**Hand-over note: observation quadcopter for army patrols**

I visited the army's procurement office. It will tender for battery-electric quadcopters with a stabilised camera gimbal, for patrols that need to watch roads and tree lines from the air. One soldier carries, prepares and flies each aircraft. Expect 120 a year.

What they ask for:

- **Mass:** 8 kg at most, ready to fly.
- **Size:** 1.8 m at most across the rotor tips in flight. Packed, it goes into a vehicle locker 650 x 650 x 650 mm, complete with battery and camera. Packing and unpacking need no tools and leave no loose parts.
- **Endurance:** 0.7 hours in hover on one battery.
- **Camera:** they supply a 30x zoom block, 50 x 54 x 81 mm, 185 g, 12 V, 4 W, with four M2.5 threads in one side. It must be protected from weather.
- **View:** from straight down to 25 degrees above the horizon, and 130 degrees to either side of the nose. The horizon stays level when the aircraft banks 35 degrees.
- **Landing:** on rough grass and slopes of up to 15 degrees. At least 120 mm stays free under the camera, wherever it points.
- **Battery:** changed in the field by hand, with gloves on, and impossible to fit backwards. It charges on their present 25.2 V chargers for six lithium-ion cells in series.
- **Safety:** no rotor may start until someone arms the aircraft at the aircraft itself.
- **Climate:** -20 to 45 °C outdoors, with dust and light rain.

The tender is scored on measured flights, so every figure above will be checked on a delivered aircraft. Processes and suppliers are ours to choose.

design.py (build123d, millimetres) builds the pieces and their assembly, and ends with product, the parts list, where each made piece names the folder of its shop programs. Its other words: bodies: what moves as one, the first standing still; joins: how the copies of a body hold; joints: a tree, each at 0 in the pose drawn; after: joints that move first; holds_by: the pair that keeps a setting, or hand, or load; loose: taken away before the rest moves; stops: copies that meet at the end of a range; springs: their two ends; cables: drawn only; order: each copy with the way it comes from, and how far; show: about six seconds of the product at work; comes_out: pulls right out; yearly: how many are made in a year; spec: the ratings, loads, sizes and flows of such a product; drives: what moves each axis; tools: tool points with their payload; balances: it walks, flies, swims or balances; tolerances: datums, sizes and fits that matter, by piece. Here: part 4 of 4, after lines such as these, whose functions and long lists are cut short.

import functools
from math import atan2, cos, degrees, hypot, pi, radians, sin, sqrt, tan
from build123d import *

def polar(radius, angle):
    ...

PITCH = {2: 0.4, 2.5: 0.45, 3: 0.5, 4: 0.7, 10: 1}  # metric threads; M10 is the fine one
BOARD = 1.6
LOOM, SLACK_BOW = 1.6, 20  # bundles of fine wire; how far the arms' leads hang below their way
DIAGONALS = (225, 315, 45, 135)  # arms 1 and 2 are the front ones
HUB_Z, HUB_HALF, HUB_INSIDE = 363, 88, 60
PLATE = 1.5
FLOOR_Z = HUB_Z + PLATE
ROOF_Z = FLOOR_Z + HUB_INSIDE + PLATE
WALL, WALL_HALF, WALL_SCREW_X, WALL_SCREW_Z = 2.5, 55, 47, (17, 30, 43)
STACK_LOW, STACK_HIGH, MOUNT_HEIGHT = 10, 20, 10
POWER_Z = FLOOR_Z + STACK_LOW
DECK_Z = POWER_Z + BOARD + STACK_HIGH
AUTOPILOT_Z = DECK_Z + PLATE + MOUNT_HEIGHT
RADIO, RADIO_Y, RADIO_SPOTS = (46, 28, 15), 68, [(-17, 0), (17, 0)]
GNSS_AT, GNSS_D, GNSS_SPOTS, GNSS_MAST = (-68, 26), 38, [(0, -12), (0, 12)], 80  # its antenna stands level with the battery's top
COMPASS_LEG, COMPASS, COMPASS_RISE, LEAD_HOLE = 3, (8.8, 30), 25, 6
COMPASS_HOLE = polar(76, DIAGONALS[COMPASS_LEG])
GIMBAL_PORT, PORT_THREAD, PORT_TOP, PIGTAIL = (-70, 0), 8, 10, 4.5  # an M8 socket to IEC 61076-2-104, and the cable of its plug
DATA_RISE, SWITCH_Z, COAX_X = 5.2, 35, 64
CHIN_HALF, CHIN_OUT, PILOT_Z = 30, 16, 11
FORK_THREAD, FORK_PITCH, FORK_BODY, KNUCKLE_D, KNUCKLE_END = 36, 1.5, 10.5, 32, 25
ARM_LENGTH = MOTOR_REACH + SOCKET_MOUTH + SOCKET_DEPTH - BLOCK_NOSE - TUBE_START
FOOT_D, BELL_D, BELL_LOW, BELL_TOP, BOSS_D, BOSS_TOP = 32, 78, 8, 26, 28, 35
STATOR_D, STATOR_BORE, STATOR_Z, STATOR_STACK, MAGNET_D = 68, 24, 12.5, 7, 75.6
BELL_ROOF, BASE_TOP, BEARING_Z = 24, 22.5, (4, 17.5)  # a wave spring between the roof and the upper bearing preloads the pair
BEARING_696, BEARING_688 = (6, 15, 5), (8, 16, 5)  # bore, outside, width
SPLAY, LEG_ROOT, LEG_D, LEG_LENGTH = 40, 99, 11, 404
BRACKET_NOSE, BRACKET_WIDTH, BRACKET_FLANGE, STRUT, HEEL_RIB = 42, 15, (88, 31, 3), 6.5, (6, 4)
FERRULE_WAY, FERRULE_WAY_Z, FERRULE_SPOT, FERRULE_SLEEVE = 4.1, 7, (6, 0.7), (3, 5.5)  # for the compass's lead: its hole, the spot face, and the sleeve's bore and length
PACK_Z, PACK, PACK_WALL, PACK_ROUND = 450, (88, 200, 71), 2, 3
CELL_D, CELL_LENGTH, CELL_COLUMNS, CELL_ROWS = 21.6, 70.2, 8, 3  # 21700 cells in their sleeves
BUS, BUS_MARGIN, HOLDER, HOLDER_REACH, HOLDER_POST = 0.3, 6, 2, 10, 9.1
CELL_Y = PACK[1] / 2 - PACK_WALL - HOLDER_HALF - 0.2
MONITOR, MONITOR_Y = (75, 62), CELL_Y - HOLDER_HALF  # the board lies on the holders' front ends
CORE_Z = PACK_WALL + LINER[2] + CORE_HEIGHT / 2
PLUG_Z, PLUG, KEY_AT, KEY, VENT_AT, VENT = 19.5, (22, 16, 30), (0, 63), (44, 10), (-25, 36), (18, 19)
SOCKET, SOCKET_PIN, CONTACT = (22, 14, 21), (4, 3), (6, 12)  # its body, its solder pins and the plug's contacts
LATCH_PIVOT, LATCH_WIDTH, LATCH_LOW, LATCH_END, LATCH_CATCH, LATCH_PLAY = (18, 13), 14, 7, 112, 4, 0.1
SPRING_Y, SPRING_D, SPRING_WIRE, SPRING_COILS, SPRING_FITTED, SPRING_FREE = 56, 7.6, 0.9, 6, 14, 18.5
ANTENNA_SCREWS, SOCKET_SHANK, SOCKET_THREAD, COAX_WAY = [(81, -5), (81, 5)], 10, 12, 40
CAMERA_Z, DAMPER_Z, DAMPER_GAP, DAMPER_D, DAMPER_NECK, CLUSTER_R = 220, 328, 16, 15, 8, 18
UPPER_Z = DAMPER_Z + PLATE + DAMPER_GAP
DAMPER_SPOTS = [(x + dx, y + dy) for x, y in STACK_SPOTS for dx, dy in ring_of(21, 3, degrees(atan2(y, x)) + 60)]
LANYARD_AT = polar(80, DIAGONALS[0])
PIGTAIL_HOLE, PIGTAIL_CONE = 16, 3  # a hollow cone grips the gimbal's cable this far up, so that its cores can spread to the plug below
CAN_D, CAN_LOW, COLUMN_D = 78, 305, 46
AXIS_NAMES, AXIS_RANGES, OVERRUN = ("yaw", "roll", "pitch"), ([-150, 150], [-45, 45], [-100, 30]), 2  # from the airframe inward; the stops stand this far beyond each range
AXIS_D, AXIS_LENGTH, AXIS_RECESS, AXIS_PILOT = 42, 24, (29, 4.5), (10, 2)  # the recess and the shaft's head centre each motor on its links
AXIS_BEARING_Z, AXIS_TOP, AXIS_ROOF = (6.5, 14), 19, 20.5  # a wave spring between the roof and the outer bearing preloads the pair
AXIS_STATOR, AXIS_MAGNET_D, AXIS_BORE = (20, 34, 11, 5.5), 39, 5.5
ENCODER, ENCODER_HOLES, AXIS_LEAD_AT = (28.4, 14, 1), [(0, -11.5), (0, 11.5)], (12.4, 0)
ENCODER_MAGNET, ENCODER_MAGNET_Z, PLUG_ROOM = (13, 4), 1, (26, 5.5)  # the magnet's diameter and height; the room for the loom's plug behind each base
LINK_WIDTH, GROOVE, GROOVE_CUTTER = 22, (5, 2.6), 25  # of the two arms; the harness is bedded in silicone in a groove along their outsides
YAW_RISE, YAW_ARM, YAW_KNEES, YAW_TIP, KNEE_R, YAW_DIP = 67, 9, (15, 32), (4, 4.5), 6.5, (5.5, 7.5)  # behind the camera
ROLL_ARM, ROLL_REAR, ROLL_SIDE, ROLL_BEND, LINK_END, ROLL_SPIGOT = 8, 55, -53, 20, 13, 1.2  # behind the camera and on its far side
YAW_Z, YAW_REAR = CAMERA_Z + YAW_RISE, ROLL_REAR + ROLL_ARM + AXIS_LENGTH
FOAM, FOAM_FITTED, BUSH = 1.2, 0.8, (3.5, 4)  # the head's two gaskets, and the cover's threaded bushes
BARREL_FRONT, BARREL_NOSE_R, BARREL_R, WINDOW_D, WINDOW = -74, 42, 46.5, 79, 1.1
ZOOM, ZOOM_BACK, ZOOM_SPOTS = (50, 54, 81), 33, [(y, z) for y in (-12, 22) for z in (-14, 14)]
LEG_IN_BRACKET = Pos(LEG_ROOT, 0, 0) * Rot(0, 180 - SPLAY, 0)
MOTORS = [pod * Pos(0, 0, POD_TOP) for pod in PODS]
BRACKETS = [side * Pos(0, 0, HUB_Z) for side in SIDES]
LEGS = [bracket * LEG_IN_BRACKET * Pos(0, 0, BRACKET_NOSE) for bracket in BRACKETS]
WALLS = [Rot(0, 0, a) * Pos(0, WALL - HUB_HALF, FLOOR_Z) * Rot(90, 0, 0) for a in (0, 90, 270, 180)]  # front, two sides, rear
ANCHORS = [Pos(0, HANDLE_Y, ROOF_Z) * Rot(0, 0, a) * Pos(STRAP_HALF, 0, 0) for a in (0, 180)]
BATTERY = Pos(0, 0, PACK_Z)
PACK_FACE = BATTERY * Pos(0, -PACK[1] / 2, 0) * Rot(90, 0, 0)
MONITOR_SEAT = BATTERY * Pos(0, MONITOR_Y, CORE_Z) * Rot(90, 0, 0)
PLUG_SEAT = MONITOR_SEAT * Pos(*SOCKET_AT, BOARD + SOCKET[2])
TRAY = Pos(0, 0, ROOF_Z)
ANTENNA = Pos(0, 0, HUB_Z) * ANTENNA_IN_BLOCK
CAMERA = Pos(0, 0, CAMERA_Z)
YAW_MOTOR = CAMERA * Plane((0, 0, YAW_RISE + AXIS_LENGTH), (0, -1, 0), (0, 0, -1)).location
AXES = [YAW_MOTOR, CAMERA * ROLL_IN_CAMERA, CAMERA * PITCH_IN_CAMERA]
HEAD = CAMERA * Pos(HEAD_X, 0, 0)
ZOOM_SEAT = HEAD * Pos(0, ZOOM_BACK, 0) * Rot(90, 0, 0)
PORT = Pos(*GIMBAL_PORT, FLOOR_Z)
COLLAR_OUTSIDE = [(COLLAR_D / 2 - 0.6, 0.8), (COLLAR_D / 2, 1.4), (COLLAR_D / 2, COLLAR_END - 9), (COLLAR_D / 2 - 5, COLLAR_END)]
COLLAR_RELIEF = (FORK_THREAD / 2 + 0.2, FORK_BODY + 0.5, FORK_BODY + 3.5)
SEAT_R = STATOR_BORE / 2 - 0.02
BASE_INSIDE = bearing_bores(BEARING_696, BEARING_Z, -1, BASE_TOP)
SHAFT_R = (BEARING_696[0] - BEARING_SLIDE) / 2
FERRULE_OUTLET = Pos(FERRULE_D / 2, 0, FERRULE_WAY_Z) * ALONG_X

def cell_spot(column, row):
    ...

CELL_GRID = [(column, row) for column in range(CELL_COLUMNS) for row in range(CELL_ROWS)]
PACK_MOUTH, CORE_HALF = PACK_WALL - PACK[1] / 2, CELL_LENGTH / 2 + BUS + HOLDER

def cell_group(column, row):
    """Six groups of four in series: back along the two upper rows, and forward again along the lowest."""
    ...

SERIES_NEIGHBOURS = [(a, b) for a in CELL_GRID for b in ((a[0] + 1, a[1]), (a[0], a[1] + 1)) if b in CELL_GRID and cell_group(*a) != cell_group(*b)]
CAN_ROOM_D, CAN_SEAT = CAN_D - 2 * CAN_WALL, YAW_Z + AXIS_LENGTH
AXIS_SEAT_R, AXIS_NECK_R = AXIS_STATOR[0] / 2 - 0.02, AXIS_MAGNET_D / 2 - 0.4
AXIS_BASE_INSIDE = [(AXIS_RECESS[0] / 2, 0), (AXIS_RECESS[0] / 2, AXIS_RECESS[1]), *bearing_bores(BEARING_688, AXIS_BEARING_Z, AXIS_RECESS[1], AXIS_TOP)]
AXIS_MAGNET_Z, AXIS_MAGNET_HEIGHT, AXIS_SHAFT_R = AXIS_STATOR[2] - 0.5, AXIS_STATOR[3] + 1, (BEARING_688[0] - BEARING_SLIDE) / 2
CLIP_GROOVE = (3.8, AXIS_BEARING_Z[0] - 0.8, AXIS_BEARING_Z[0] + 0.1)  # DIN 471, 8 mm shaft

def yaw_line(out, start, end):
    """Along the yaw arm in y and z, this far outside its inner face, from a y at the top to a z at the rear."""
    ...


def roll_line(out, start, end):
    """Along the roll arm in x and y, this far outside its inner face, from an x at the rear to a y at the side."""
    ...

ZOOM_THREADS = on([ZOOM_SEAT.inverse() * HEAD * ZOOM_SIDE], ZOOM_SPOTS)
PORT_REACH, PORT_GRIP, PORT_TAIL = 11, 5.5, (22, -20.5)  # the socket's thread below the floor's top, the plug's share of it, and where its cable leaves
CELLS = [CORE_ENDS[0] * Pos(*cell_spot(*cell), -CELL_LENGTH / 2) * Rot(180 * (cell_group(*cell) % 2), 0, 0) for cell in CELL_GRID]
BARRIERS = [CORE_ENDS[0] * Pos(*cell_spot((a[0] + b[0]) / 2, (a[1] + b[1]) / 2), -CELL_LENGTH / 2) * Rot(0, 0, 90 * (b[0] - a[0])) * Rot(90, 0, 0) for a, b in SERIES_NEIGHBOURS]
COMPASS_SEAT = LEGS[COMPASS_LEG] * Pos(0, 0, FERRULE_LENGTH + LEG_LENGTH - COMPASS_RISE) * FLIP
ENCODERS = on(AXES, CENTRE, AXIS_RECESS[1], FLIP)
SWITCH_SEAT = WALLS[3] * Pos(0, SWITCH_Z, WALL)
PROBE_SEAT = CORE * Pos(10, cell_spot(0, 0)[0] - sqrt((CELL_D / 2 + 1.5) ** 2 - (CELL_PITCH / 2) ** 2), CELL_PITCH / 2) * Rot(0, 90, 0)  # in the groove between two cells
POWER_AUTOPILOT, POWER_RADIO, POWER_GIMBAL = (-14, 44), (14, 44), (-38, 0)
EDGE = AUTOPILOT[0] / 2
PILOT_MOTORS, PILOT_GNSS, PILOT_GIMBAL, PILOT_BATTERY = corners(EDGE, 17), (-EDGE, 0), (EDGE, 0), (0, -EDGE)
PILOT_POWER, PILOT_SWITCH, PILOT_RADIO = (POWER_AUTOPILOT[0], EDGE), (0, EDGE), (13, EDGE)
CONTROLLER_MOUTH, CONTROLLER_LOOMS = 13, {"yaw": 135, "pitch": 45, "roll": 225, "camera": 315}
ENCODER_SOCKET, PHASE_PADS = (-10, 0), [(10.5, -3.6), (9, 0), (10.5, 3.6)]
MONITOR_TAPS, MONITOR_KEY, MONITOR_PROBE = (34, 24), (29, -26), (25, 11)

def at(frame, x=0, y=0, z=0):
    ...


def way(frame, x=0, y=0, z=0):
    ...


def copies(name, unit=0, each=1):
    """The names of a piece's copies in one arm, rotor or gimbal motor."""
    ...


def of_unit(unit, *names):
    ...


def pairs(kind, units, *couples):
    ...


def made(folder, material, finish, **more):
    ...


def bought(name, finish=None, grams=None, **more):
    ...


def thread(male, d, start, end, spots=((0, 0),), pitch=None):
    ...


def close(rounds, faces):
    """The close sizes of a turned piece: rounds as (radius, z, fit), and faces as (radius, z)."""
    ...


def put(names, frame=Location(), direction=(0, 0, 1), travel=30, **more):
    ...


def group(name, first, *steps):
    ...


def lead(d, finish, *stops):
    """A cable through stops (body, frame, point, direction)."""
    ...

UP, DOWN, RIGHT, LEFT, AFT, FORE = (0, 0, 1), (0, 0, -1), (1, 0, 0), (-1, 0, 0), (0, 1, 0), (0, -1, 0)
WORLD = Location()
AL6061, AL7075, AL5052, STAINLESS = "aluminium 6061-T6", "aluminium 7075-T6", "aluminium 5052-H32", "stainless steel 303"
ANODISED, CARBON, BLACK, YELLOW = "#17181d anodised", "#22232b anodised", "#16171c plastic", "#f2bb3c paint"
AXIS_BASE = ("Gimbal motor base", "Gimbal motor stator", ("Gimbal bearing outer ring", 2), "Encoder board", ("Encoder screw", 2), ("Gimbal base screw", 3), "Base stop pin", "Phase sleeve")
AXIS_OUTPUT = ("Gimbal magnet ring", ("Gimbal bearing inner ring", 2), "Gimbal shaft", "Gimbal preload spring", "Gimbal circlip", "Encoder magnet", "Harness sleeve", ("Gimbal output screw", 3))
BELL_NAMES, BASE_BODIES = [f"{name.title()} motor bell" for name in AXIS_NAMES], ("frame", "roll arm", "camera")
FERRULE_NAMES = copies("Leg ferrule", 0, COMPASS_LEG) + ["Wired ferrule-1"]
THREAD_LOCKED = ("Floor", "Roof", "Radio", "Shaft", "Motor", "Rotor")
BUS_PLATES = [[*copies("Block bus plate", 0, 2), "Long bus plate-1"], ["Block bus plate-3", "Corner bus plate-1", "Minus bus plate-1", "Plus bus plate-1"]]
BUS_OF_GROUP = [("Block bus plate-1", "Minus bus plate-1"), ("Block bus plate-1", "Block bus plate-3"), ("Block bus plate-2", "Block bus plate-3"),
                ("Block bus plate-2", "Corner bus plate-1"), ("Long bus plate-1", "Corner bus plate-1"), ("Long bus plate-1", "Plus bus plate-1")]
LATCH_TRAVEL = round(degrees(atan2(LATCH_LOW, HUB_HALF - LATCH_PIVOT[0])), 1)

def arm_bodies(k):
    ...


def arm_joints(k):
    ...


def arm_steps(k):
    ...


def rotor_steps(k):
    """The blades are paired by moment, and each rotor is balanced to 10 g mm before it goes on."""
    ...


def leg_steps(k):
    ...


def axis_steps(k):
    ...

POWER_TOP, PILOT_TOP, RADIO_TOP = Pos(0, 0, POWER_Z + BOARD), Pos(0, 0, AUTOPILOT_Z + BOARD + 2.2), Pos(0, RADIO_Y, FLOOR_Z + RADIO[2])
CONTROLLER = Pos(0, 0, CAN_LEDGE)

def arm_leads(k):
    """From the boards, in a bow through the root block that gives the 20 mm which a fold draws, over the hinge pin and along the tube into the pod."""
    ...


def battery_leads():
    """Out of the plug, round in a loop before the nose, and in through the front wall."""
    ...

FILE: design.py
def pack_leads():
    """Inside the battery: a tap wire from each bus plate that doesn't reach the board, the thermistor and the key. The flight current needs no wire."""
    pack = lambda point, direction: ("battery", BATTERY, point, direction)
    board = lambda point, direction: ("battery", MONITOR_SEAT, point, direction)
    taps = []
    for side, windows in ((1, [(5, 2), (1, 2), (0, 0)]), (-1, [(3, 2), (6, 2)])):  # taps 3, 1, 5 and 2, 4, as the sockets' pins rise
        for k, (column, row) in enumerate(windows):
            height, x = MONITOR_TAPS[1] + 1.25 * (k - (len(windows) - 1) / 2), side * (CORE_HALF + (2.5 if row else 3.7))
            y, z = CELL_Y + cell_spot(column, row)[0], CORE_Z + cell_spot(column, row)[1]
            approach = pack((x, y - 6, CORE_Z + height), AFT) if row else pack((x, y, z + 6), DOWN)
            taps.append(lead(1, "white rubber", board((side * MONITOR_TAPS[0], height, BOARD + 2), (side, 0, 0)), pack((x, MONITOR_Y + 1.5, CORE_Z + height), AFT), approach,
                             pack((side * (CELL_LENGTH / 2 + BUS), y, z), (-side, 0.5, 0) if row else (-side, 0, -0.5))))
    return [
        *taps,
        lead(1, "black rubber", ("battery", PROBE_SEAT, (0, 0, 0), UP), board((*MONITOR_PROBE, -1.5), RIGHT)),
        lead(0.6, "grey rubber", ("battery", PACK_FACE, (*KEY_AT, 0), DOWN), board((MONITOR_KEY[0], 0, BOARD + 9), FORE), board((*MONITOR_KEY, BOARD + 4.2), DOWN))]


def hub_leads():
    hub = lambda point, direction: ("frame", WORLD, point, direction)
    power = lambda spot: ("frame", POWER_TOP, (*spot, 4.2), UP)
    pilot = lambda spot, direction: ("frame", PILOT_TOP, (*spot, 0), direction)
    radio = lambda x, y: ("frame", RADIO_TOP, (x, y, 0), DOWN)
    below, arch = FLOOR_Z + 5, POWER_Z + 16

    port = lambda x, y: ("frame", PORT, (x, y, PORT_TOP), DOWN)
    leg, outlet, bracket = LEGS[COMPASS_LEG], LEGS[COMPASS_LEG] * FERRULE_OUTLET, BRACKETS[COMPASS_LEG]
    beside_rib = lambda along: ("frame", bracket * LEG_IN_BRACKET, (BRACKET_WIDTH / 2 + HEEL_RIB[0] + 2.5, 0, along), DOWN)
    between_plates, pigtail_bend = UPPER_Z - PIGTAIL + 0.5, 3 * PIGTAIL
    return [
        lead(2.6, "red rubber", power(POWER_AUTOPILOT), pilot(PILOT_POWER, FORE)),
        lead(2.4, "red rubber", power(POWER_RADIO), hub((POWER_RADIO[0], POWER_RADIO[1] + 10, arch), AFT), radio(POWER_RADIO[0], -4)),
        lead(2, "white rubber", pilot(PILOT_RADIO, AFT), radio(7, -6)),
        lead(2, "yellow rubber", pilot(PILOT_SWITCH, AFT), ("frame", SWITCH_SEAT, (0, 0, -19), UP)),
        lead(2.6, "grey rubber", pilot(PILOT_GNSS, LEFT), hub((GNSS_AT[0] + 5, GNSS_AT[1] - 10, AUTOPILOT_Z + 4), (-0.5, 1, 0.1)), hub((*GNSS_AT, ROOF_Z - 3), UP), hub((*GNSS_AT, ROOF_Z + GNSS_MAST), UP)),
        lead(LOOM, "black rubber", ("frame", COMPASS_SEAT, (0, 0, COMPASS[1]), UP), ("frame", leg, (-1, 0, FERRULE_WAY_Z + 5.5), DOWN), ("frame", outlet, (0, 0, -3), UP), ("frame", outlet, (0, 0, 1), UP),
             beside_rib(BRACKET_NOSE - 1), beside_rib(5), hub((*COMPASS_HOLE, HUB_Z - 1.5), UP), hub((*COMPASS_HOLE, below - 2), UP), hub((-64, 38, arch - 6), (0, -1, 0.5)), hub((-54, 8, AUTOPILOT_Z), (1, -0.8, 0.4)),
             pilot((PILOT_GNSS[0], -1.5), RIGHT)),
        lead(2.4, "black rubber", power(POWER_GIMBAL), hub((-55, 0, arch + 2), LEFT), port(1.4, 0)),
        lead(2, "black rubber", pilot(PILOT_GIMBAL, RIGHT), hub((EDGE + 11, 0, DECK_Z + 4), DOWN), hub((EDGE, -3, arch), LEFT), hub((-55, -3, arch), LEFT), port(-0.8, -1.4)),
        lead(2, "black rubber", ("frame", RADIO_TOP, (-7, -6, 0), UP), hub((-7, 50, arch + 1), FORE), hub((-22, 12, arch), (-1, -1, 0)), hub((-55, 3, arch), LEFT), port(-0.8, 1.4)),
        lead(PIGTAIL, "black rubber", ("frame", PORT, (PORT_TAIL[0], 0, PORT_TAIL[1]), RIGHT), hub((-CAN_D / 2 + 3, 0, between_plates), RIGHT), hub((-pigtail_bend, 0, DAMPER_Z + PIGTAIL_CONE + pigtail_bend), RIGHT),
             hub((0, 0, DAMPER_Z + PIGTAIL_CONE), DOWN), ("frame", CONTROLLER, (0, 0, BOARD + 4.2), DOWN)),
        lead(2, "grey rubber", ("frame", WALLS[0], (0, PILOT_Z, 0), DOWN), hub((-14, -54, below), AFT), hub((-14, RADIO_Y - RADIO[1] / 2, below), AFT)),
        lead(2.5, "black rubber", hub((RADIO[0] / 2, RADIO_Y + 2, below), RIGHT), hub((51, 52, below), (0.4, -1, 0)), hub((47, 12, below), FORE), hub((COAX_X - 8, 0.5, below + 0.5), (1, -0.1, -0.1)),
             ("frame", ANTENNA, (0, 0, -27), UP), ("frame", ANTENNA, (0, 0, -SOCKET_SHANK), UP)),
        lead(1.5, "stainless steel", hub((*LANYARD_AT, FLOOR_Z + 1), DOWN), hub((*polar(hypot(*LANYARD_AT) + 5, DIAGONALS[0]), UPPER_Z), DOWN), hub((*LANYARD_AT, DAMPER_Z - 1), DOWN))]


def gimbal_leads():
    """From under the controller through each hollow shaft in turn, and between them in the grooves of the two arms."""
    sunk, bend = GROOVE[1] - 1, 3 * LOOM + 0.2

    def from_controller(name):
        angle = CONTROLLER_LOOMS[name]
        return "frame", CONTROLLER, (*polar(CONTROLLER_MOUTH, angle), -1.5), (*polar(-1, angle), 0)

    def groove(body, frame, line, side):
        """Stops where the groove's straights and bends meet."""
        edges = line.order_edges()
        return [(body, frame, (*tuple(edge @ share)[:2], side), tuple(edge % share)) for edge, share in [*[(edge, 0) for edge in edges[1:]], (edges[-1], 1)]]

    def to_roll_motor(name, side):
        arm, dip = CAMERA * Plane.YZ.location, YAW_RISE - AXIS_PILOT[1] - bend
        return [from_controller(name), ("frame", WORLD, (side, 0, CAN_SEAT - 1), DOWN), ("yaw arm", arm, (0, dip + bend, side), FORE), ("yaw arm", arm, (bend, dip, side), RIGHT),
                *groove("yaw arm", arm, yaw_line(YAW_ARM - sunk, 0, bend), side)[1:], ("yaw arm", arm, (YAW_REAR + YAW_ARM - sunk - bend, 0, side), LEFT)]

    def to_pitch_motor(name, side):
        arm = lambda x, y, direction: ("roll arm", CAMERA, (x, y, side), direction)
        rear, back = ROLL_REAR + ROLL_ARM, ROLL_SIDE - ROLL_ARM + sunk
        return [*to_roll_motor(name, 2 * side), arm(0, rear + 0.5, FORE), arm(-bend, rear + 0.5 - bend, LEFT), arm(-PLUG_ROOM[0] / 2 - 1, rear - sunk, LEFT),
                *groove("roll arm", CAMERA, roll_line(ROLL_ARM - sunk, 0, bend), side), arm(back + bend, 0, RIGHT), ("camera", AXES[2], (0, -side, 0.5), DOWN)]

    def to_encoder(k):
        return [(BASE_BODIES[k], AXES[k], (ENCODER_SOCKET[0] / 2, 0, 0.5 - bend), LEFT), (BASE_BODIES[k], AXES[k], (*ENCODER_SOCKET, -0.7), (-0.25, 0, 1))]

    head = lambda point, direction: ("camera", HEAD, point, direction)
    zoom = lambda point, direction: ("camera", ZOOM_SEAT, point, direction)
    gap = -ZOOM[0] / 2 - 2
    phases = [lead(0.6, "copper", (body, ENCODERS[k], (x, y, ENCODER[2]), (1, -y / 3, 1)), (body, AXES[k], (AXIS_LEAD_AT[0], -y / 5, AXIS_RECESS[1]), UP), (body, AXES[k], (AXIS_LEAD_AT[0], -y / 5, AXIS_STATOR[2] - 2), UP))
              for k, body in enumerate(BASE_BODIES) for x, y in PHASE_PADS]
    return [
        lead(LOOM, "black rubber", from_controller("yaw"), ("frame", YAW_MOTOR, (*ENCODER_SOCKET, -0.7), (-0.4, 0.6, 1))),
        lead(LOOM, "black rubber", *to_roll_motor("roll", 0), ("roll arm", AXES[1], (0, 0, 0.5), DOWN), *to_encoder(1)),
        lead(LOOM, "black rubber", *to_pitch_motor("pitch", -LOOM / 2), *to_encoder(2)),
        lead(LOOM, "black rubber", *to_pitch_motor("camera", LOOM / 2), head((gap + 0.4, 4.5, 3), (0, 1, 0.6)), head((gap, ZOOM_BACK, 10), AFT), head((gap + bend, ZOOM_BACK + bend, 10), RIGHT),
             head((-2 * bend, ZOOM_BACK + bend, 10), RIGHT), head((-bend, ZOOM_BACK, 10), FORE)),
        lead(1, "grey rubber", zoom((0, 14, 0), DOWN), zoom((0, 17, -3), AFT), zoom((0, ZOOM[1] / 2 - 1, -3), AFT), zoom((0, ZOOM[1] / 2 + 2, 0), UP), zoom((0, ZOOM[1] / 2 + 2, 6), UP)),
        *phases]


product = {
    "name": "Observation quadcopter with zoom gimbal",
    "yearly": 120,
    "balances": True,
    "pieces": {
        "Bottom plate": made("bottom_plate", AL7075, CARBON),
        "Top plate": made("top_plate", AL7075, CARBON),
        "Root block": made("root_block", AL6061, ANODISED),
        "Front wall": made("front_wall", "ASA", BLACK),
        "Lead grommet": made("lead_grommet", "silicone", "black rubber"),
        "Side wall": made("side_wall", "ASA", BLACK),
        "Rear wall": made("rear_wall", "ASA", BLACK),
        "Avionics deck": made("avionics_deck", AL7075, CARBON),
        "Power board": made("power_board", "FR4", "green"),
        "Autopilot board": made("autopilot_board", "FR4", "green"),
        "Antenna block": made("antenna_block", AL6061, ANODISED),
        "Hinge fork": made("hinge_fork", AL7075, ANODISED, threads=thread(True, FORK_THREAD, 0, FORK_BODY, pitch=FORK_PITCH)),
        "Arm plug": made("arm_plug", AL7075, ANODISED),
        "Lock collar": made("lock_collar", AL6061, ANODISED, threads=thread(False, FORK_THREAD, COLLAR_OUTSIDE[0][1], COLLAR_RELIEF[1], pitch=FORK_PITCH)),
        "Motor pod": made("motor_pod", AL6061, ANODISED),
        "Lamp board": made("lamp_board", "FR4", "white"),
        "Lens gasket": made("lens_gasket", "silicone", "black rubber"),
        "Front lamp lens": made("lamp_lens", "PC", "#b4f5bc plastic"),
        "Rear lamp lens": made("lamp_lens", "PC", "#f6dcdc plastic"),
        "Motor base": made("motor_base", AL6061, ANODISED),
        "Motor bell": made("motor_bell", AL6061, ANODISED),
        "Motor shaft": made("motor_shaft", STAINLESS, "stainless steel"),
        "Rotor hub": made("rotor_hub", AL7075, ANODISED),
        "Rotor cap": made("rotor_cap", AL7075, ANODISED),
        "Blade bush": made("blade_bush", STAINLESS, "stainless steel"),
        "Anticlockwise blade": made("anticlockwise_blade", "PA6-GF30", "#5b5f6b plastic"),
        "Clockwise blade": made("clockwise_blade", "PA6-GF30", "#5b5f6b plastic"),
        "Leg bracket": made("leg_bracket", AL6061, ANODISED),
        "Leg ferrule": made("leg_ferrule", AL7075, "aluminium"),
        "Wired ferrule": made("wired_ferrule", AL7075, "aluminium"),
        "Foot": made("foot", "rubber EPDM", "black rubber"),
        "Battery tray": made("battery_tray", "ASA", BLACK),
        "Battery latch": made("battery_latch", "ASA", BLACK),
        "Latch spring": made("latch_spring", "stainless steel 304", "stainless steel"),
        "Handle strap": made("handle_strap", "fabric", "#15161a fabric"),
        "Handle anchor": made("handle_anchor", AL5052, ANODISED),
        "Strap clamp": made("strap_clamp", AL5052, ANODISED),
        "Battery case": made("battery_case", "ASA", "#dfe3f0 plastic"),
        "Battery lid": made("battery_lid", "ASA", "#dfe3f0 plastic"),
        "Cell holder": made("cell_holder", "ASA", BLACK),
        **{f"{name} bus plate": made(f"{name.lower()}_bus", "copper", "copper") for name in ("Block", "Long", "Corner", "Minus", "Plus")},
        "Battery protection board": made("battery_board", "FR4", "green"),
        "Upper damping plate": made("upper_damping_plate", AL7075, CARBON),
        "Lower damping plate": made("lower_damping_plate", AL7075, CARBON),
        "Yaw housing": made("yaw_housing", AL6061, ANODISED),
        "Gimbal board": made("gimbal_board", "FR4", "green"),
        "Gimbal motor base": made("axis_base", AL6061, ANODISED),
        **{name: made(f"{axis}_bell", AL6061, ANODISED) for axis, name in zip(AXIS_NAMES, BELL_NAMES)},
        "Gimbal shaft": made("axis_shaft", STAINLESS, "stainless steel"),
        "Encoder board": made("encoder_board", "FR4", "green"),
        "Yaw arm": made("yaw_arm", AL6061, ANODISED),
        "Roll arm": made("roll_arm", AL6061, ANODISED),
        "Camera housing": made("camera_housing", "resin", YELLOW),
        "Balance weight": made("balance_weight", "brass C360", "brass"),
        "Side cover": made("side_cover", "stainless steel 304", "#16171c paint"),
        "Cover gasket": made("cover_gasket", "foam", "black rubber"),
        "Lens barrel": made("lens_barrel", AL6061, ANODISED),
        "Zoom cradle": made("zoom_cradle", AL5052, "aluminium"),

        "Arm tube": bought(f"roll-wrapped carbon tube 25 x 21 x {ARM_LENGTH}, cross-drilled", "#22232b plastic", 68),
        "Leg tube": bought(f"roll-wrapped carbon tube 11 x 9 x {LEG_LENGTH}", "#22232b plastic", 20),
        "Motor stator": bought("frameless outrunner motor 6807, 24N28P, 180 rpm/V, 24 A", "copper", 82),
        "Motor magnet ring": bought("frameless outrunner motor 6807, 24N28P, 180 rpm/V, 24 A", "nickel", 40),
        "Gimbal motor stator": bought("frameless gimbal motor 3405, 12N14P, 12 V, 17 ohm, 0.19 N m/A", "copper", 17),
        "Gimbal magnet ring": bought("frameless gimbal motor 3405, 12N14P, 12 V, 17 ohm, 0.19 N m/A", "nickel", 9),
        **{f"Motor bearing {ring} ring": bought("BEARING 696") for ring in ("outer", "inner")},
        **{f"Gimbal bearing {ring} ring": bought("BEARING 688") for ring in ("outer", "inner")},
        "Encoder magnet": bought("diametric ring magnet 8 x 13 x 4", "nickel", 2.5),
        "Speed controller": bought("sensorless brushless speed controller 6S 40 A, with plug", "#202328 plastic", 16),
        "Thermal pad": bought("adhesive thermal pad 40 x 24 x 1", "grey rubber", 2, material="silicone"),
        "Cell": bought("lithium-ion cell 21700, 3.6 V 6 Ah, 60 A", "#8b8fa0 plastic", 73, material="steel DC01"),
        "Cell liner": bought("double-sided adhesive insulating paper 68 x 170 x 0.3", "#4f7f6a card", 3, material="card"),
        "Cell barrier": bought("adhesive insulating paper strip 12 x 70 x 0.3", "#4f7f6a card", 0.3, material="card"),
        "Terminal ring": bought("adhesive insulating ring for 21700 cells", "#4f7f6a card", 0.1, material="card"),
        "Cell cushion": bought("adhesive foam pad 50 x 160 x 2", "black rubber", 1.5, material="foam"),
        "Board pad": bought("double-sided adhesive foam pad 30 x 36 x 4", "black rubber", 0.6, material="foam"),
        "Battery vent": bought("adhesive membrane vent patch 18 x 19", BLACK, 0.2),
        "Battery bumper": bought("adhesive rubber bumper 5 x 4", "black rubber", material="rubber EPDM"),
        "Tray pad": bought("adhesive sponge rubber pad 10 x 14 x 3, with a slip film", "black rubber", material="foam"),
        "Battery socket": bought("anti-spark board socket 2 + 4 pins, 100 A", BLACK, 16),
        "Battery plug": bought("anti-spark plug 2 + 4 pins, 100 A", BLACK, 18),
        "Charge key": bought("self-adhesive membrane key with four charge lamps", BLACK, 1),
        "Radio": bought("video and control radio 2.4 GHz, 12 V 6 W", "aluminium", 38, threads=thread(False, 3, 0, 7.5, RADIO_SPOTS)),
        "Satellite receiver": bought("GNSS receiver, 5 V 0.3 W", BLACK, 20, threads=thread(False, 3, 0, 7.5, GNSS_SPOTS)),
        "Compass": bought("potted three-axis magnetometer probe 8.8 x 30, I2C, 5 V", BLACK, 2),
        "Gimbal socket": bought("M8 panel socket, 8 pins, IP67, with leads", "nickel", 6, threads=thread(True, PORT_THREAD, 0, -PORT_REACH, pitch=1)),
        "Gimbal socket nut": bought("panel nut M8 x 1", "nickel", 1, threads=thread(False, PORT_THREAD, 0, 2, pitch=1)),
        "Gimbal plug": bought("M8 angled plug, 8 pins, IP67, with moulded cable", BLACK, 8, threads=thread(False, PORT_THREAD, PORT_GRIP - PORT_REACH, -PORT_REACH, pitch=1)),
        "Pilot camera": bought("micro camera 19 x 19, 12 V 1 W", "#23252e plastic", 8),
        "Arming switch": bought("sealed spring-return push switch, M7 bush, 30 V 1 A", BLACK, 4, threads=thread(True, 7, -WALL, 4, pitch=0.75)),
        "Switch nut": bought("panel nut M7 x 0.75", "nickel", 1, threads=thread(False, 7, 0, 2, pitch=0.75)),
        "Cell thermistor": bought("NTC thermistor probe 10k, 3 x 10", BLACK, 0.2),
        "Board thermistor": bought("NTC chip thermistor 10k, 3.2 x 1.6", BLACK, 0.02),
        "Antenna socket": bought("TNC bulkhead socket, 50 ohm", "nickel", 9, threads=thread(True, 10, 0, -SOCKET_SHANK) + thread(True, 11, 5, 14, pitch=0.9)),
        "Antenna plug": bought("rod antenna 2.4 GHz with TNC plug", "nickel", 12, threads=thread(False, 11, 5, 14, pitch=0.9)),
        "Antenna rod": bought("rod antenna 2.4 GHz with TNC plug", BLACK, 24),
        "Zoom camera": bought("30x zoom block camera, 4.5 to 135 mm, 12 V 4 W", "#2b2d33 plastic", 185,
                              threads=[{"male": False, "d": 2.5, "pitch": PITCH[2.5], "from": at(place), "to": at(place, z=-6)} for place in ZOOM_THREADS]),
        "Inertial sensor": bought("six-axis inertial module, 3.3 V", "green", 2),
        "Window": bought("coated glass window 79 x 1.1", "#1c1f2e plastic", 13, material="glass"),
        "Window tape": bought("double-sided foam tape ring 79 x 74 x 0.5", "black rubber", 0.2, material="foam"),
        "Barrel gasket": bought("closed-cell foam ring 93 x 88.4 x 1.2", "black rubber", 0.1, material="foam"),
        "Barrel skid": bought("adhesive rubber strip 14 x 24 x 3", "black rubber", material="rubber EPDM"),
        "Breather": bought("membrane vent, 5 mm", BLACK, 1),
        "Card cap": bought("silicone blanking plug, 8 mm", "#f2bb3c rubber", material="silicone"),
        "Damping ball": bought("gimbal damping ball, 15 mm", "black rubber", material="silicone"),
        "Grommet": bought("conical grommet 16 x 4.5", "black rubber", material="rubber EPDM"),
        "Small grommet": bought("grommet 6 x 3", "black rubber", material="rubber EPDM"),
        "Phase grommet": bought("grommet 7.5 x 5.2", "black rubber", material="rubber EPDM"),  # silicone fills it round the leads
        "Autopilot mount": bought("rubber bobbin mount 8 x 10, M3", "grey rubber", 1, threads=thread(False, 3, 0, 4.8) + thread(False, 3, MOUNT_HEIGHT, MOUNT_HEIGHT - 4.8)),
        "Hub standoff": bought("aluminium hexagon standoff M3 x 60", "aluminium", 4, threads=thread(False, 3, 0, 10) + thread(False, 3, HUB_INSIDE, HUB_INSIDE - 10)),
        "Receiver mast": bought("aluminium hexagon standoff M3 x 80 with stud", ANODISED, 5.5, threads=thread(True, 3, 0, -6) + thread(False, 3, GNSS_MAST, GNSS_MAST - 10)),
        "Board standoff": bought("aluminium hexagon standoff M3 x 10", "aluminium", 0.6, threads=thread(False, 3, 0, STACK_LOW)),
        "Deck standoff": bought("aluminium hexagon standoff M3 x 20 with stud", "aluminium", 1.4, threads=thread(True, 3, 0, -6) + thread(False, 3, STACK_HIGH, STACK_HIGH - 8)),
        "Gimbal pillar": bought("steel hexagon standoff M3 x 16 with stud", "blackened steel", 3, threads=thread(True, 3, 0, -5) + thread(False, 3, HUB_Z - UPPER_Z - PLATE, HUB_Z - UPPER_Z - PLATE - 8)),
        "Hinge bush": bought("flanged bronze bush 4 x 5.5 x 4", "brass", material="phosphor bronze"),
        "Wire bush": bought("round-lipped cable grommet 10 x 8", "black rubber", material="rubber EPDM"),
        "Collar O-ring": bought("ORING 25x1.5", "black rubber", material="rubber EPDM"),
        "Pod sleeve": bought("nylon sleeve 9 x 9.9 x 10.5", "white plastic", material="PA6"),
        "Harness sleeve": bought("nylon sleeve 5 x 5.4 x 25.5", "white plastic", material="PA6"),
        "Ferrule sleeve": bought("silicone sleeve 3 x 4 x 5.5", "black rubber", material="silicone"),
        "Phase sleeve": bought("silicone sleeve 2.1 x 2.4 x 3.5", "black rubber", material="silicone"),
        **{f"{name} washer": bought("nylon sealing washer 2.6 x 5 x 0.5", "white plastic", material="PA6") for name in ("Lens", "Cradle")},
        "Hinge pin": bought("hardened dowel pin ISO 8734 4 x 20, C1", "stainless steel", material="stainless steel 420"),
        "Cross pin": bought("ISO2338 3x24"),
        "Latch pin": bought("grooved pin ISO 8740 3 x 24", "stainless steel", material="stainless steel 304"),
        "Base stop pin": bought("ISO2338 3x6"),
        "Pod stud": bought("round head grooved pin ISO 8746 3 x 4", "stainless steel", material="stainless steel 304"),
        # Wave springs are drawn as the rings that they fill
        "Motor preload spring": bought("wave spring 6.1 x 8.9, free height 2.8, 16 N at 1.5", "stainless steel", 0.1, material="stainless spring steel 301", flexible=True),
        "Gimbal preload spring": bought("wave spring 8.1 x 10.6, free height 3, 35 N at 1.5", "stainless steel", 0.2, material="stainless spring steel 301", flexible=True),
        "Gimbal circlip": bought("circlip DIN 471 8 x 0.8", "blackened steel", material="spring steel", flexible=True),
        "Thrust washer": bought("washer ISO 7093 M3", "stainless steel", material="stainless steel 304"),
        "Slip washer": bought("PTFE washer 6.2 x 17 x 0.5", "white plastic", material="PTFE"),
        "Wave washer": bought("wave spring 6.4 x 12, free height 1.2, 65 N at 0.6", "stainless steel", 0.1, material="stainless spring steel 301", flexible=True),
        "Blade nut": bought("ISO10511 M4", "blackened steel"),
        **{f"{name} nut": bought("ISO10511 M3", "stainless steel") for name in ("Leg", "Anchor", "Strap", "Spring seat")},
        "Camera insert": bought("bond-in threaded bush M2.5 x 4", "brass", 0.2, material="brass C360", threads=thread(False, 2.5, 0, BUSH[1])),
        # The screws not named for thread lock are bought with a nylon locking patch, or have a lock nut; their names give the size alone
        **{f"{name} screw" + ", thread lock" * (name in THREAD_LOCKED): bought(size, "stainless steel") for size, names in {
            "ISO7380 M3x6": ("Deck", "Mount", "Shaft", "Pillar"), "ISO7380 M3x8": ("Wall", "Floor", "Roof", "Radio", "Receiver", "Antenna", "Housing"), "ISO7380 M3x10": ("Bracket", "Anchor"),
            "ISO7380 M3x14": ("Strap",), "ISO7380 M3x20": ("Rotor",), "ISO7380 M2.5x5": ("Controller",), "ISO7380 M2.5x8": ("Gimbal base", "Gimbal output", "Zoom"), "ISO7380 M2.5x10": ("Lens",),
            "ISO4762 M2x4": ("Encoder",), "ISO4762 M2.5x8": ("Cradle",), "ISO4762 M3x6": ("Spring seat",), "ISO4762 M3x12": ("Tray",), "ISO4762 M4x12": ("Fork",),
            "ISO10642 M2.5x8": ("Cover",), "ISO10642 M3x8": ("Motor",)}.items() for name in names},
        "Blade bolt": bought("ISO7380 M4x18", "stainless steel"),
        "Leg bolt": bought("ISO7380 M3x20", "stainless steel"),
    },
    "bodies": {
        "frame": ["Bottom plate-1"],
        **{name: parts for k in range(4) for name, parts in arm_bodies(k).items()},
        "latch": ["Battery latch-1"],
        "battery": [*BUS_PLATES[0], *BUS_PLATES[1], *of_unit(0, "Battery case", "Battery lid", "Battery vent", ("Cell", len(CELLS)), ("Terminal ring", len(CELLS)), ("Cell barrier", len(BARRIERS)), ("Cell holder", 2),
                                                              "Cell liner", "Cell cushion", "Battery protection board", "Board pad", "Board thermistor", "Cell thermistor", "Battery socket", "Charge key")],
        "plug": ["Battery plug-1"],
        "yaw arm": ["Yaw arm-1", *[copy for k in (0, 1) for copy in (f"{BELL_NAMES[k]}-1", *of_unit(k, *AXIS_OUTPUT))]],
        "roll arm": ["Roll arm-1", *of_unit(1, *AXIS_BASE), f"{BELL_NAMES[2]}-1", *of_unit(2, *AXIS_OUTPUT)],
        "camera": of_unit(0, "Camera housing", "Balance weight", ("Camera insert", 3), "Cover gasket", "Side cover", ("Cover screw", 3), "Card cap", "Breather", "Barrel gasket", "Lens barrel", "Barrel skid", "Zoom cradle",
                          ("Cradle washer", 4), ("Cradle screw", 4), "Zoom camera", ("Zoom screw", 4), "Inertial sensor", "Window tape", "Window") + of_unit(2, *AXIS_BASE),
    },

    "joins": [
        *pairs("glue", 4, ("Arm plug", "Arm tube"), ("Arm tube", "Motor pod"), ("Thermal pad", "Motor pod"), ("Speed controller", "Thermal pad"), ("Motor stator", "Motor base"), ("Motor magnet ring", "Motor bell"),
               ("Pod sleeve", "Motor pod")),
        *[[name, f"Leg tube-{k + 1}", "glue"] for k, name in enumerate(FERRULE_NAMES)], ["Compass-1", f"Leg tube-{COMPASS_LEG + 1}", "glue"], ["Ferrule sleeve-1", "Wired ferrule-1", "glue"],
        *pairs("press", 4, ("Cross pin", "Arm plug"), ("Pod stud", "Motor pod"), ("Hinge pin", "Hinge fork"), ("Motor shaft", "Motor bell"), ("Foot", "Leg tube")),
        *pairs("glue", 3, ("Gimbal motor stator", "Gimbal motor base"), ("Encoder magnet", "Gimbal shaft"), ("Harness sleeve", "Gimbal shaft"), ("Phase sleeve", "Gimbal motor base")),
        *pairs("press", 3, ("Base stop pin", "Gimbal motor base")),
        *[[f"{name}-{k + 1}", f"{bell}-1", kind] for k, bell in enumerate(BELL_NAMES) for name, kind in (("Gimbal magnet ring", "glue"), ("Gimbal shaft", "press"))],
        # The bearings' inner rings slide on their shafts, between the preload spring and a screw or a circlip
        *[[copy, f"{seat}-{k + 1}", "press"] for units, name, seat in ((4, "Hinge bush", "Arm plug"), (4, "Motor bearing outer ring", "Motor base"), (3, "Gimbal bearing outer ring", "Gimbal motor base"))
          for k in range(units) for copy in copies(name, k, 2)],
        *[[copy, seat, "glue"] for name, count, seat in (("Camera insert", 3, "Camera housing-1"), ("Battery bumper", 2, "Battery tray-1"), ("Tray pad", 4, "Battery tray-1"))
          for copy in copies(name, 0, count)],
        *pairs("glue", 1, ("Pilot camera", "Front wall"), ("Inertial sensor", "Zoom camera"), ("Window", "Window tape"), ("Window tape", "Lens barrel"), ("Zoom cradle", "Lens barrel"), ("Barrel skid", "Lens barrel"),
               ("Antenna rod", "Antenna plug"), ("Breather", "Camera housing"), ("Balance weight", "Camera housing"), ("Battery lid", "Battery case"), ("Battery socket", "Battery lid"), ("Charge key", "Battery lid"), ("Battery vent", "Battery lid")),
        *[[f"Terminal ring-{k + 1}", f"Cell-{k + 1}", "glue"] for k in range(len(CELLS))],
        *[[f"Cell barrier-{k + 1}", f"Cell-{CELL_GRID.index(cell) + 1}", "glue"] for k, cells in enumerate(SERIES_NEIGHBOURS) for cell in cells],
        *[[f"Cell-{k + 1}", "Cell cushion-1" if row else "Cell liner-1", "glue"] for k, (_, row) in enumerate(CELL_GRID) if row != 1], ["Cell thermistor-1", "Cell-2", "glue"],
        *[["Board pad-1", copy, "glue"] for copy in ("Battery protection board-1", "Cell-2", "Cell-3")],
        *[[f"{name}-1", "Battery protection board-1", "solder"] for name in ("Minus bus plate", "Plus bus plate", "Battery socket", "Board thermistor")],
        *pairs("press", 1, ("Latch pin", "Battery tray"), ("Lead grommet", "Front wall")),
        *[[f"Cell-{k + 1}", plate, "weld"] for k, cell in enumerate(CELL_GRID) for plate in BUS_OF_GROUP[cell_group(*cell)]],
    ],
    "joints": [
        *[joint for k in range(4) for joint in arm_joints(k)],
        *[{"name": name, "type": "hinge", "on": parent, "moves": child, "at": at(axis, z=AXIS_STATOR[2]), "axis": list(direction), "range": span}
          for name, axis, span, direction, parent, child in zip(AXIS_NAMES, AXES, AXIS_RANGES, (UP, FORE, LEFT), ("frame", "yaw arm", "roll arm"), ("yaw arm", "roll arm", "camera"))],
        {"name": "latch", "type": "hinge", "on": "frame", "moves": "latch", "at": at(TRAY, 0, *LATCH_PIVOT), "axis": list(LEFT), "range": [0, LATCH_TRAVEL]},
        {"name": "battery", "type": "slide", "on": "frame", "moves": "battery", "at": at(BATTERY), "axis": list(AFT), "range": [0, 160], "comes_out": True, "after": {"latch": LATCH_TRAVEL},
         "holds_by": ["Battery latch-1", "Battery case-1"]},
        {"name": "plug", "type": "slide", "on": "battery", "moves": "plug", "at": at(PLUG_SEAT), "axis": list(FORE), "range": [0, CONTACT[1] + 4], "loose": True},
    ],
    "stops": [
        *[{"joint": f"fold {n}", "at": angle, "between": [f"Arm plug-{n}", f"Hinge fork-{n}"]} for n in range(1, 5) for angle in (0, 90)],
        {"joint": "latch", "at": 0, "between": ["Battery latch-1", "Battery tray-1"]},
        {"joint": "latch", "at": LATCH_TRAVEL, "between": ["Battery latch-1", "Top plate-1"]},
        {"joint": "battery", "at": 0, "between": ["Battery case-1", "Battery bumper-1"]},
    ],
    "springs": [{"copy": "Latch spring-1", "from": ["frame", at(TRAY, 0, SPRING_Y)], "to": ["latch", at(TRAY, 0, SPRING_Y, SPRING_FITTED)]}],
    "drives": [
        *[{"joint": f"rotor {n}", "by": [f"Motor stator-{n}", f"Motor magnet ring-{n}"], "rated": 0.9, "peak": 1.3, "speed": 3200 * 6} for n in range(1, 5)],
        *[{"joint": name, "by": [f"Gimbal motor stator-{k + 1}", f"Gimbal magnet ring-{k + 1}"][::-1 if k else 1], "rated": 0.08, "peak": 0.13, "speed": 90} for k, name in enumerate(AXIS_NAMES)],
    ],
    "tools": [{"on": "Window-1", "at": at(HEAD, 0, BARREL_FRONT + 0.3), "payload_kg": 0}],  # the camera is the payload
    # Rails
    #   21.6 V (25.2 full), 29 A in hover, 96 A peak: 24 cells, 6 in series -> bus plates -> protection board (100 A fuse, shunts, discharge and charge switches) -> its socket
    #     -> anti-spark plug -> two 8 mm leads -> power board. Each converter there has its own fuse. The payload's stops under 16 V; those of link and autopilot stay on down to 7 V.
    #   12 V payload, 2.8 A peak of 5 A: gimbal 2.5 A (three motors 2.1, zoom camera 0.3, logic 0.1) behind a 3 A fuse; four lamps, 0.3 A together, behind a 1 A fuse.
    #   12 V link, 0.6 A of 2 A: radio and pilot camera, which a short in the gimbal or an arm thus leaves running.
    #   5 V, 0.4 A of 2 A: autopilot, which feeds the satellite receiver and the compass.
    #   3.3 V, 0.15 A each: regulators on the autopilot, gimbal and battery protection boards -> their controllers, encoders and inertial sensors.
    # Drives and inputs
    #   Rotor motors, held to 24 A peak, no brake or encoder: a 40 A speed controller in each pod, by three phase leads. A red and a black lead feed it from its own shunt and 30 A plug
    #     on the power board, and a white one brings the autopilot's command. The grey lead feeds the pod's lamp board. The four cross the fold in a braided sleeve.
    #   Gimbal motors, 0.7 A peak, no brake: three 2.5 A bridges on the gimbal board, by one loom each to the motor's encoder board, which passes the phases on and sends the angle back.
    #   Zoom camera and its inertial sensor: gimbal board, by the fourth loom. That board's one cable plugs into the socket under the hub (two 1.5 A pins a pole),
    #     whose three black leads bring power and the autopilot's commands, and take the video to the radio.
    #   Pilot camera and antenna: radio, by a grey lead and a coaxial one. Radio: autopilot, by a white lead. Satellite receiver and compass: one eight-way plug on the autopilot, by a grey and a black lead of four cores each.
    #   Cell voltages, thermistor and charge key: battery protection board, by two tabs, five tap wires and two leads; it reports through the plug's data pins.
    #     It cuts off on a short, stops the charge when a group is full, hot or cold, and on the ground switches an empty pack off; in flight it has the autopilot land instead.
    #     Its own thermistor, soldered in the current's path, has the autopilot ease the thrust when the board runs hot.
    #   Stop: a press of the arming switch, by the yellow lead, sets a latch on the autopilot board, which enables the buffer that passes the four motor commands. The autopilot clears
    #     the latch whenever it stops the rotors or hasn't started them within a minute of the press, and power-up leaves it clear; without a command each speed controller stops. The main plug cuts all.
    # The last of the hub's leads is the gimbal's steel safety lanyard.
    # A signal lead or loom is several cores, whose contacts go into their plug after threading; each is listed as one cable
    "cables": [*battery_leads(), *pack_leads(), *[cable for k in range(4) for cable in arm_leads(k)], *hub_leads(), *gimbal_leads()],
    "order": [
        {"put": ["Bottom plate-1"]},
        put("Small grommet-1"), put("Gimbal socket-1"), put("Gimbal socket nut-1", WORLD, DOWN),
        *[step for k in range(4) for step in (
            *arm_steps(k),
            put(f"@root {k + 1}"), put(copies("Floor screw, thread lock", k, 2), WORLD, DOWN), put(f"Leg bracket-{k + 1}", WORLD, DOWN), put(copies("Bracket screw", k, 4), WORLD, DOWN, 50))],
        put("Radio-1", travel=70), put(copies("Radio screw, thread lock", 0, 2), WORLD, DOWN),
        put("Antenna block-1", WORLD, DOWN), put(copies("Antenna screw", 0, 2), travel=70), put("Antenna socket-1", ANTENNA),
        put(copies("Board standoff", 0, 4), travel=70), put(copies("Gimbal pillar", 0, 4), WORLD, DOWN), put("Power board-1", travel=70), put(copies("Deck standoff", 0, 4), travel=70),
        group("autopilot", "Avionics deck-1", put(copies("Autopilot mount", 0, 4)), put(copies("Mount screw", 0, 4), WORLD, DOWN), put("Autopilot board-1"), put(copies("Mount screw", 1, 4))),
        put("@autopilot", travel=50), put(copies("Deck screw", 0, 4), travel=50),
        put(copies("Hub standoff", 0, 4), travel=70), put(copies("Floor screw, thread lock", 2, 4), WORLD, DOWN),
        group("front wall", "Front wall-1", put("Pilot camera-1", WALLS[0], DOWN), put("Lead grommet-1", WALLS[0], DOWN)),
        group("rear wall", "Rear wall-1", put("Arming switch-1", WALLS[3], DOWN), put("Switch nut-1", WALLS[3])),
        *[step for k, name in enumerate(("@front wall", "Side wall-1", "Side wall-2", "@rear wall")) for step in (put(name, WALLS[k]), put(copies("Wall screw", k, 6), WALLS[k]))],
        group("receiver", "Satellite receiver-1", put(copies("Receiver mast", 0, 2), WORLD, DOWN)),
        group("roof", "Top plate-1", put("Small grommet-2"), put("Spring seat screw-1"), put("Spring seat nut-1", WORLD, DOWN), put(copies("Handle anchor", 0, 2)), put(copies("Anchor screw", 0, 4), travel=60),
              put(copies("Anchor nut", 0, 4), WORLD, DOWN), put("@receiver"), put(copies("Receiver screw", 0, 2), WORLD, DOWN)),
        put("@roof"), put(copies("Roof screw, thread lock", 0, 8)), put("Latch spring-1"),
        group("tray", "Battery tray-1", put(copies("Battery bumper", 0, 2)), put(copies("Tray pad", 0, 4)), put("Battery latch-1", WORLD, DOWN)),
        put("@tray"), put(copies("Tray screw", 0, 4), travel=40),
        put("Handle strap-1", travel=50),
        *[step for k in range(2) for step in (put(f"Strap clamp-{k + 1}", ANCHORS[k], RIGHT), put(copies("Strap screw", k, 2), ANCHORS[k], RIGHT), put(copies("Strap nut", k, 2), ANCHORS[k], LEFT, 10))],
        *[step for k in range(4) for step in leg_steps(k)],
        *[step for k in range(3) for step in axis_steps(k)],
        group("lens", "Zoom cradle-1", put("Zoom camera-1", WORLD, AFT, 100), put(copies("Zoom screw", 0, 4), WORLD, RIGHT), put("Inertial sensor-1", travel=20),
              *[put(name, WORLD, FORE, 60) for name in ("Lens barrel-1", "Window tape-1", "Window-1")], put("Barrel skid-1", WORLD, DOWN)),
        group("side cover", "Side cover-1", put("Card cap-1", WORLD, RIGHT)),
        group("head", "Camera housing-1", put(copies("Camera insert", 0, 3), WORLD, RIGHT), put("Breather-1", WORLD, DOWN), put("Balance weight-1", WORLD, FORE, 85),
              put("@pitch motor", WORLD, LEFT), put(copies("Gimbal base screw", 2, 3), WORLD, RIGHT, 90),
              put("Barrel gasket-1", WORLD, FORE), put("@lens", WORLD, FORE, 70), put(copies("Cradle washer", 0, 4), WORLD, AFT, 70), put(copies("Cradle screw", 0, 4), WORLD, AFT, 70),
              *[put(names, WORLD, RIGHT) for names in ("Cover gasket-1", "@side cover", copies("Cover screw", 0, 3))]),
        group("roll frame", "Roll arm-1", put("@roll motor", WORLD, AFT), put(copies("Gimbal base screw", 1, 3), WORLD, FORE), put("@head", WORLD, RIGHT, 90), put(copies("Gimbal output screw", 2, 3), WORLD, LEFT)),
        group("gimbal", "Yaw housing-1", put("@yaw motor", WORLD, DOWN), put(copies("Gimbal base screw", 0, 3)), put("Yaw arm-1", WORLD, DOWN), put(copies("Gimbal output screw", 0, 3), WORLD, DOWN),
              put("@roll frame", WORLD, FORE, 130), put(copies("Gimbal output screw", 1, 3), WORLD, AFT), put("Gimbal board-1"), put(copies("Controller screw", 0, 4)), put("Lower damping plate-1"),
              put(copies("Housing screw", 0, 4)), put("Grommet-1"), put(copies("Damping ball", 0, len(DAMPER_SPOTS))), put("Upper damping plate-1")),
        put("@gimbal", WORLD, DOWN), put(copies("Pillar screw", 0, 4), WORLD, DOWN, 40), put("Gimbal plug-1", WORLD, DOWN, 7),
        group("antenna", "Antenna plug-1", put("Antenna rod-1", ANTENNA)), put("@antenna", ANTENNA),
        # The block of cells is welded, soldered to its board, wired, tested and lacquered on the open bench, and only then slid into its sleeve.
        *[group(f"cell {k + 1}", f"Cell-{k + 1}", put(f"Terminal ring-{k + 1}", place)) for k, place in enumerate(CELLS)],
        group("monitor", "Battery protection board-1", put("Board thermistor-1", WORLD, FORE), put("Battery socket-1", WORLD, FORE), put("Board pad-1", WORLD, AFT)),
        group("cells", "Cell holder-1", put(BUS_PLATES[0], WORLD, LEFT), *[put(f"@cell {k + 1}", WORLD, LEFT, 80) for k in range(len(CELLS))], put(copies("Cell barrier", 0, len(BARRIERS)), WORLD, LEFT, 80),
              put(BUS_PLATES[1], WORLD, LEFT), put("Cell holder-2", WORLD, LEFT), put("Cell thermistor-1", WORLD, FORE), put("@monitor", WORLD, FORE), put("Cell liner-1", WORLD, DOWN), put("Cell cushion-1")),
        group("lid", "Battery lid-1", put(["Charge key-1", "Battery vent-1"], WORLD, FORE)),
        group("battery", "Battery case-1", put("@cells", WORLD, FORE, PACK[1]), put("@lid", WORLD, FORE)),
        # The latch's pin goes in with the latch, before the tray is screwed on; a thumb then holds the latch down for the battery
        put("@battery", WORLD, AFT, 220, aside={"Battery latch-1": [0, 0, -LATCH_CATCH - 0.5]}), put("Latch pin-1", WORLD, RIGHT, 55), put("Battery plug-1", WORLD, FORE),
        *[step for k in range(4) for step in rotor_steps(k)],
    ],
    "show": [
        {"light": True, "seconds": 0.3},
        *[{"move": {**{f"rotor {n}": 1080 * turn * (1 if n % 2 else -1) for n in range(1, 5)}, "yaw": yaw, "pitch": pitch, "roll": roll}, "seconds": 1.4, "steady": True}
          for turn, (yaw, pitch, roll) in enumerate(((80, -30, 25), (0, -90, -25), (-80, 20, 0), (0, 0, 0)), 1)],
    ],
    "spec": {"grams": 6200, "volts": 21.6, "watts": 620, "run_hours": 0.7, "use": "outdoor", "celsius": [-20, 45], "rpm": 3200,
             "loads": [{"on": "Rotor hub-1", "newtons": 38, "way": way(MOTORS[0], *UP)}, {"joint": "fold 1", "newton_metres": 30}]},  # a rotor's full thrust, and the lock's rating
    "tolerances": {  # bearing seats, journals, press fits and the seats that centre stators and magnets; the faces that set each preload spring
        "Motor shaft": close([(SHAFT_R, BASE_TOP, "js6")], [(SHAFT_R + 1, BOSS_TOP), (SHAFT_R - 0.8, BEARING_Z[0])]),
        "Motor bell": close([(0, BOSS_TOP - 2, "JS6"), (MAGNET_D / 2, STATOR_Z + 2, "H7")], [(SHAFT_R + 1, BOSS_TOP), (SHAFT_R + 1, BELL_ROOF)]),
        "Motor base": close([*[(BASE_INSIDE[1][0], z + 2, "JS6") for z in BEARING_Z], (SEAT_R, STATOR_Z + 2, "h7")], [(BASE_INSIDE[1][0] - 0.5, z) for z in (BEARING_Z[0] + BEARING_696[2], BEARING_Z[1])]),
        "Gimbal shaft": close([(AXIS_SHAFT_R, AXIS_ROOF, "js6")], [(AXIS_SHAFT_R + 0.5, AXIS_LENGTH), (AXIS_SHAFT_R - 0.1, CLIP_GROOVE[1])]),
        **{name: close([(0, AXIS_ROOF + 1, "JS6"), (AXIS_MAGNET_D / 2, AXIS_STATOR[2] + 2, "H7")], [(AXIS_SHAFT_R + 1, AXIS_LENGTH), (AXIS_SHAFT_R + 1, AXIS_ROOF)]) for name in BELL_NAMES},
        "Gimbal motor base": close([*[(AXIS_BASE_INSIDE[3][0], z + 2, "JS6") for z in AXIS_BEARING_Z], (AXIS_SEAT_R, AXIS_STATOR[2] + 2, "h7")],
                                   [(AXIS_BASE_INSIDE[3][0] - 0.5, z) for z in (AXIS_BEARING_Z[0] + BEARING_688[2], AXIS_BEARING_Z[1])])},
}
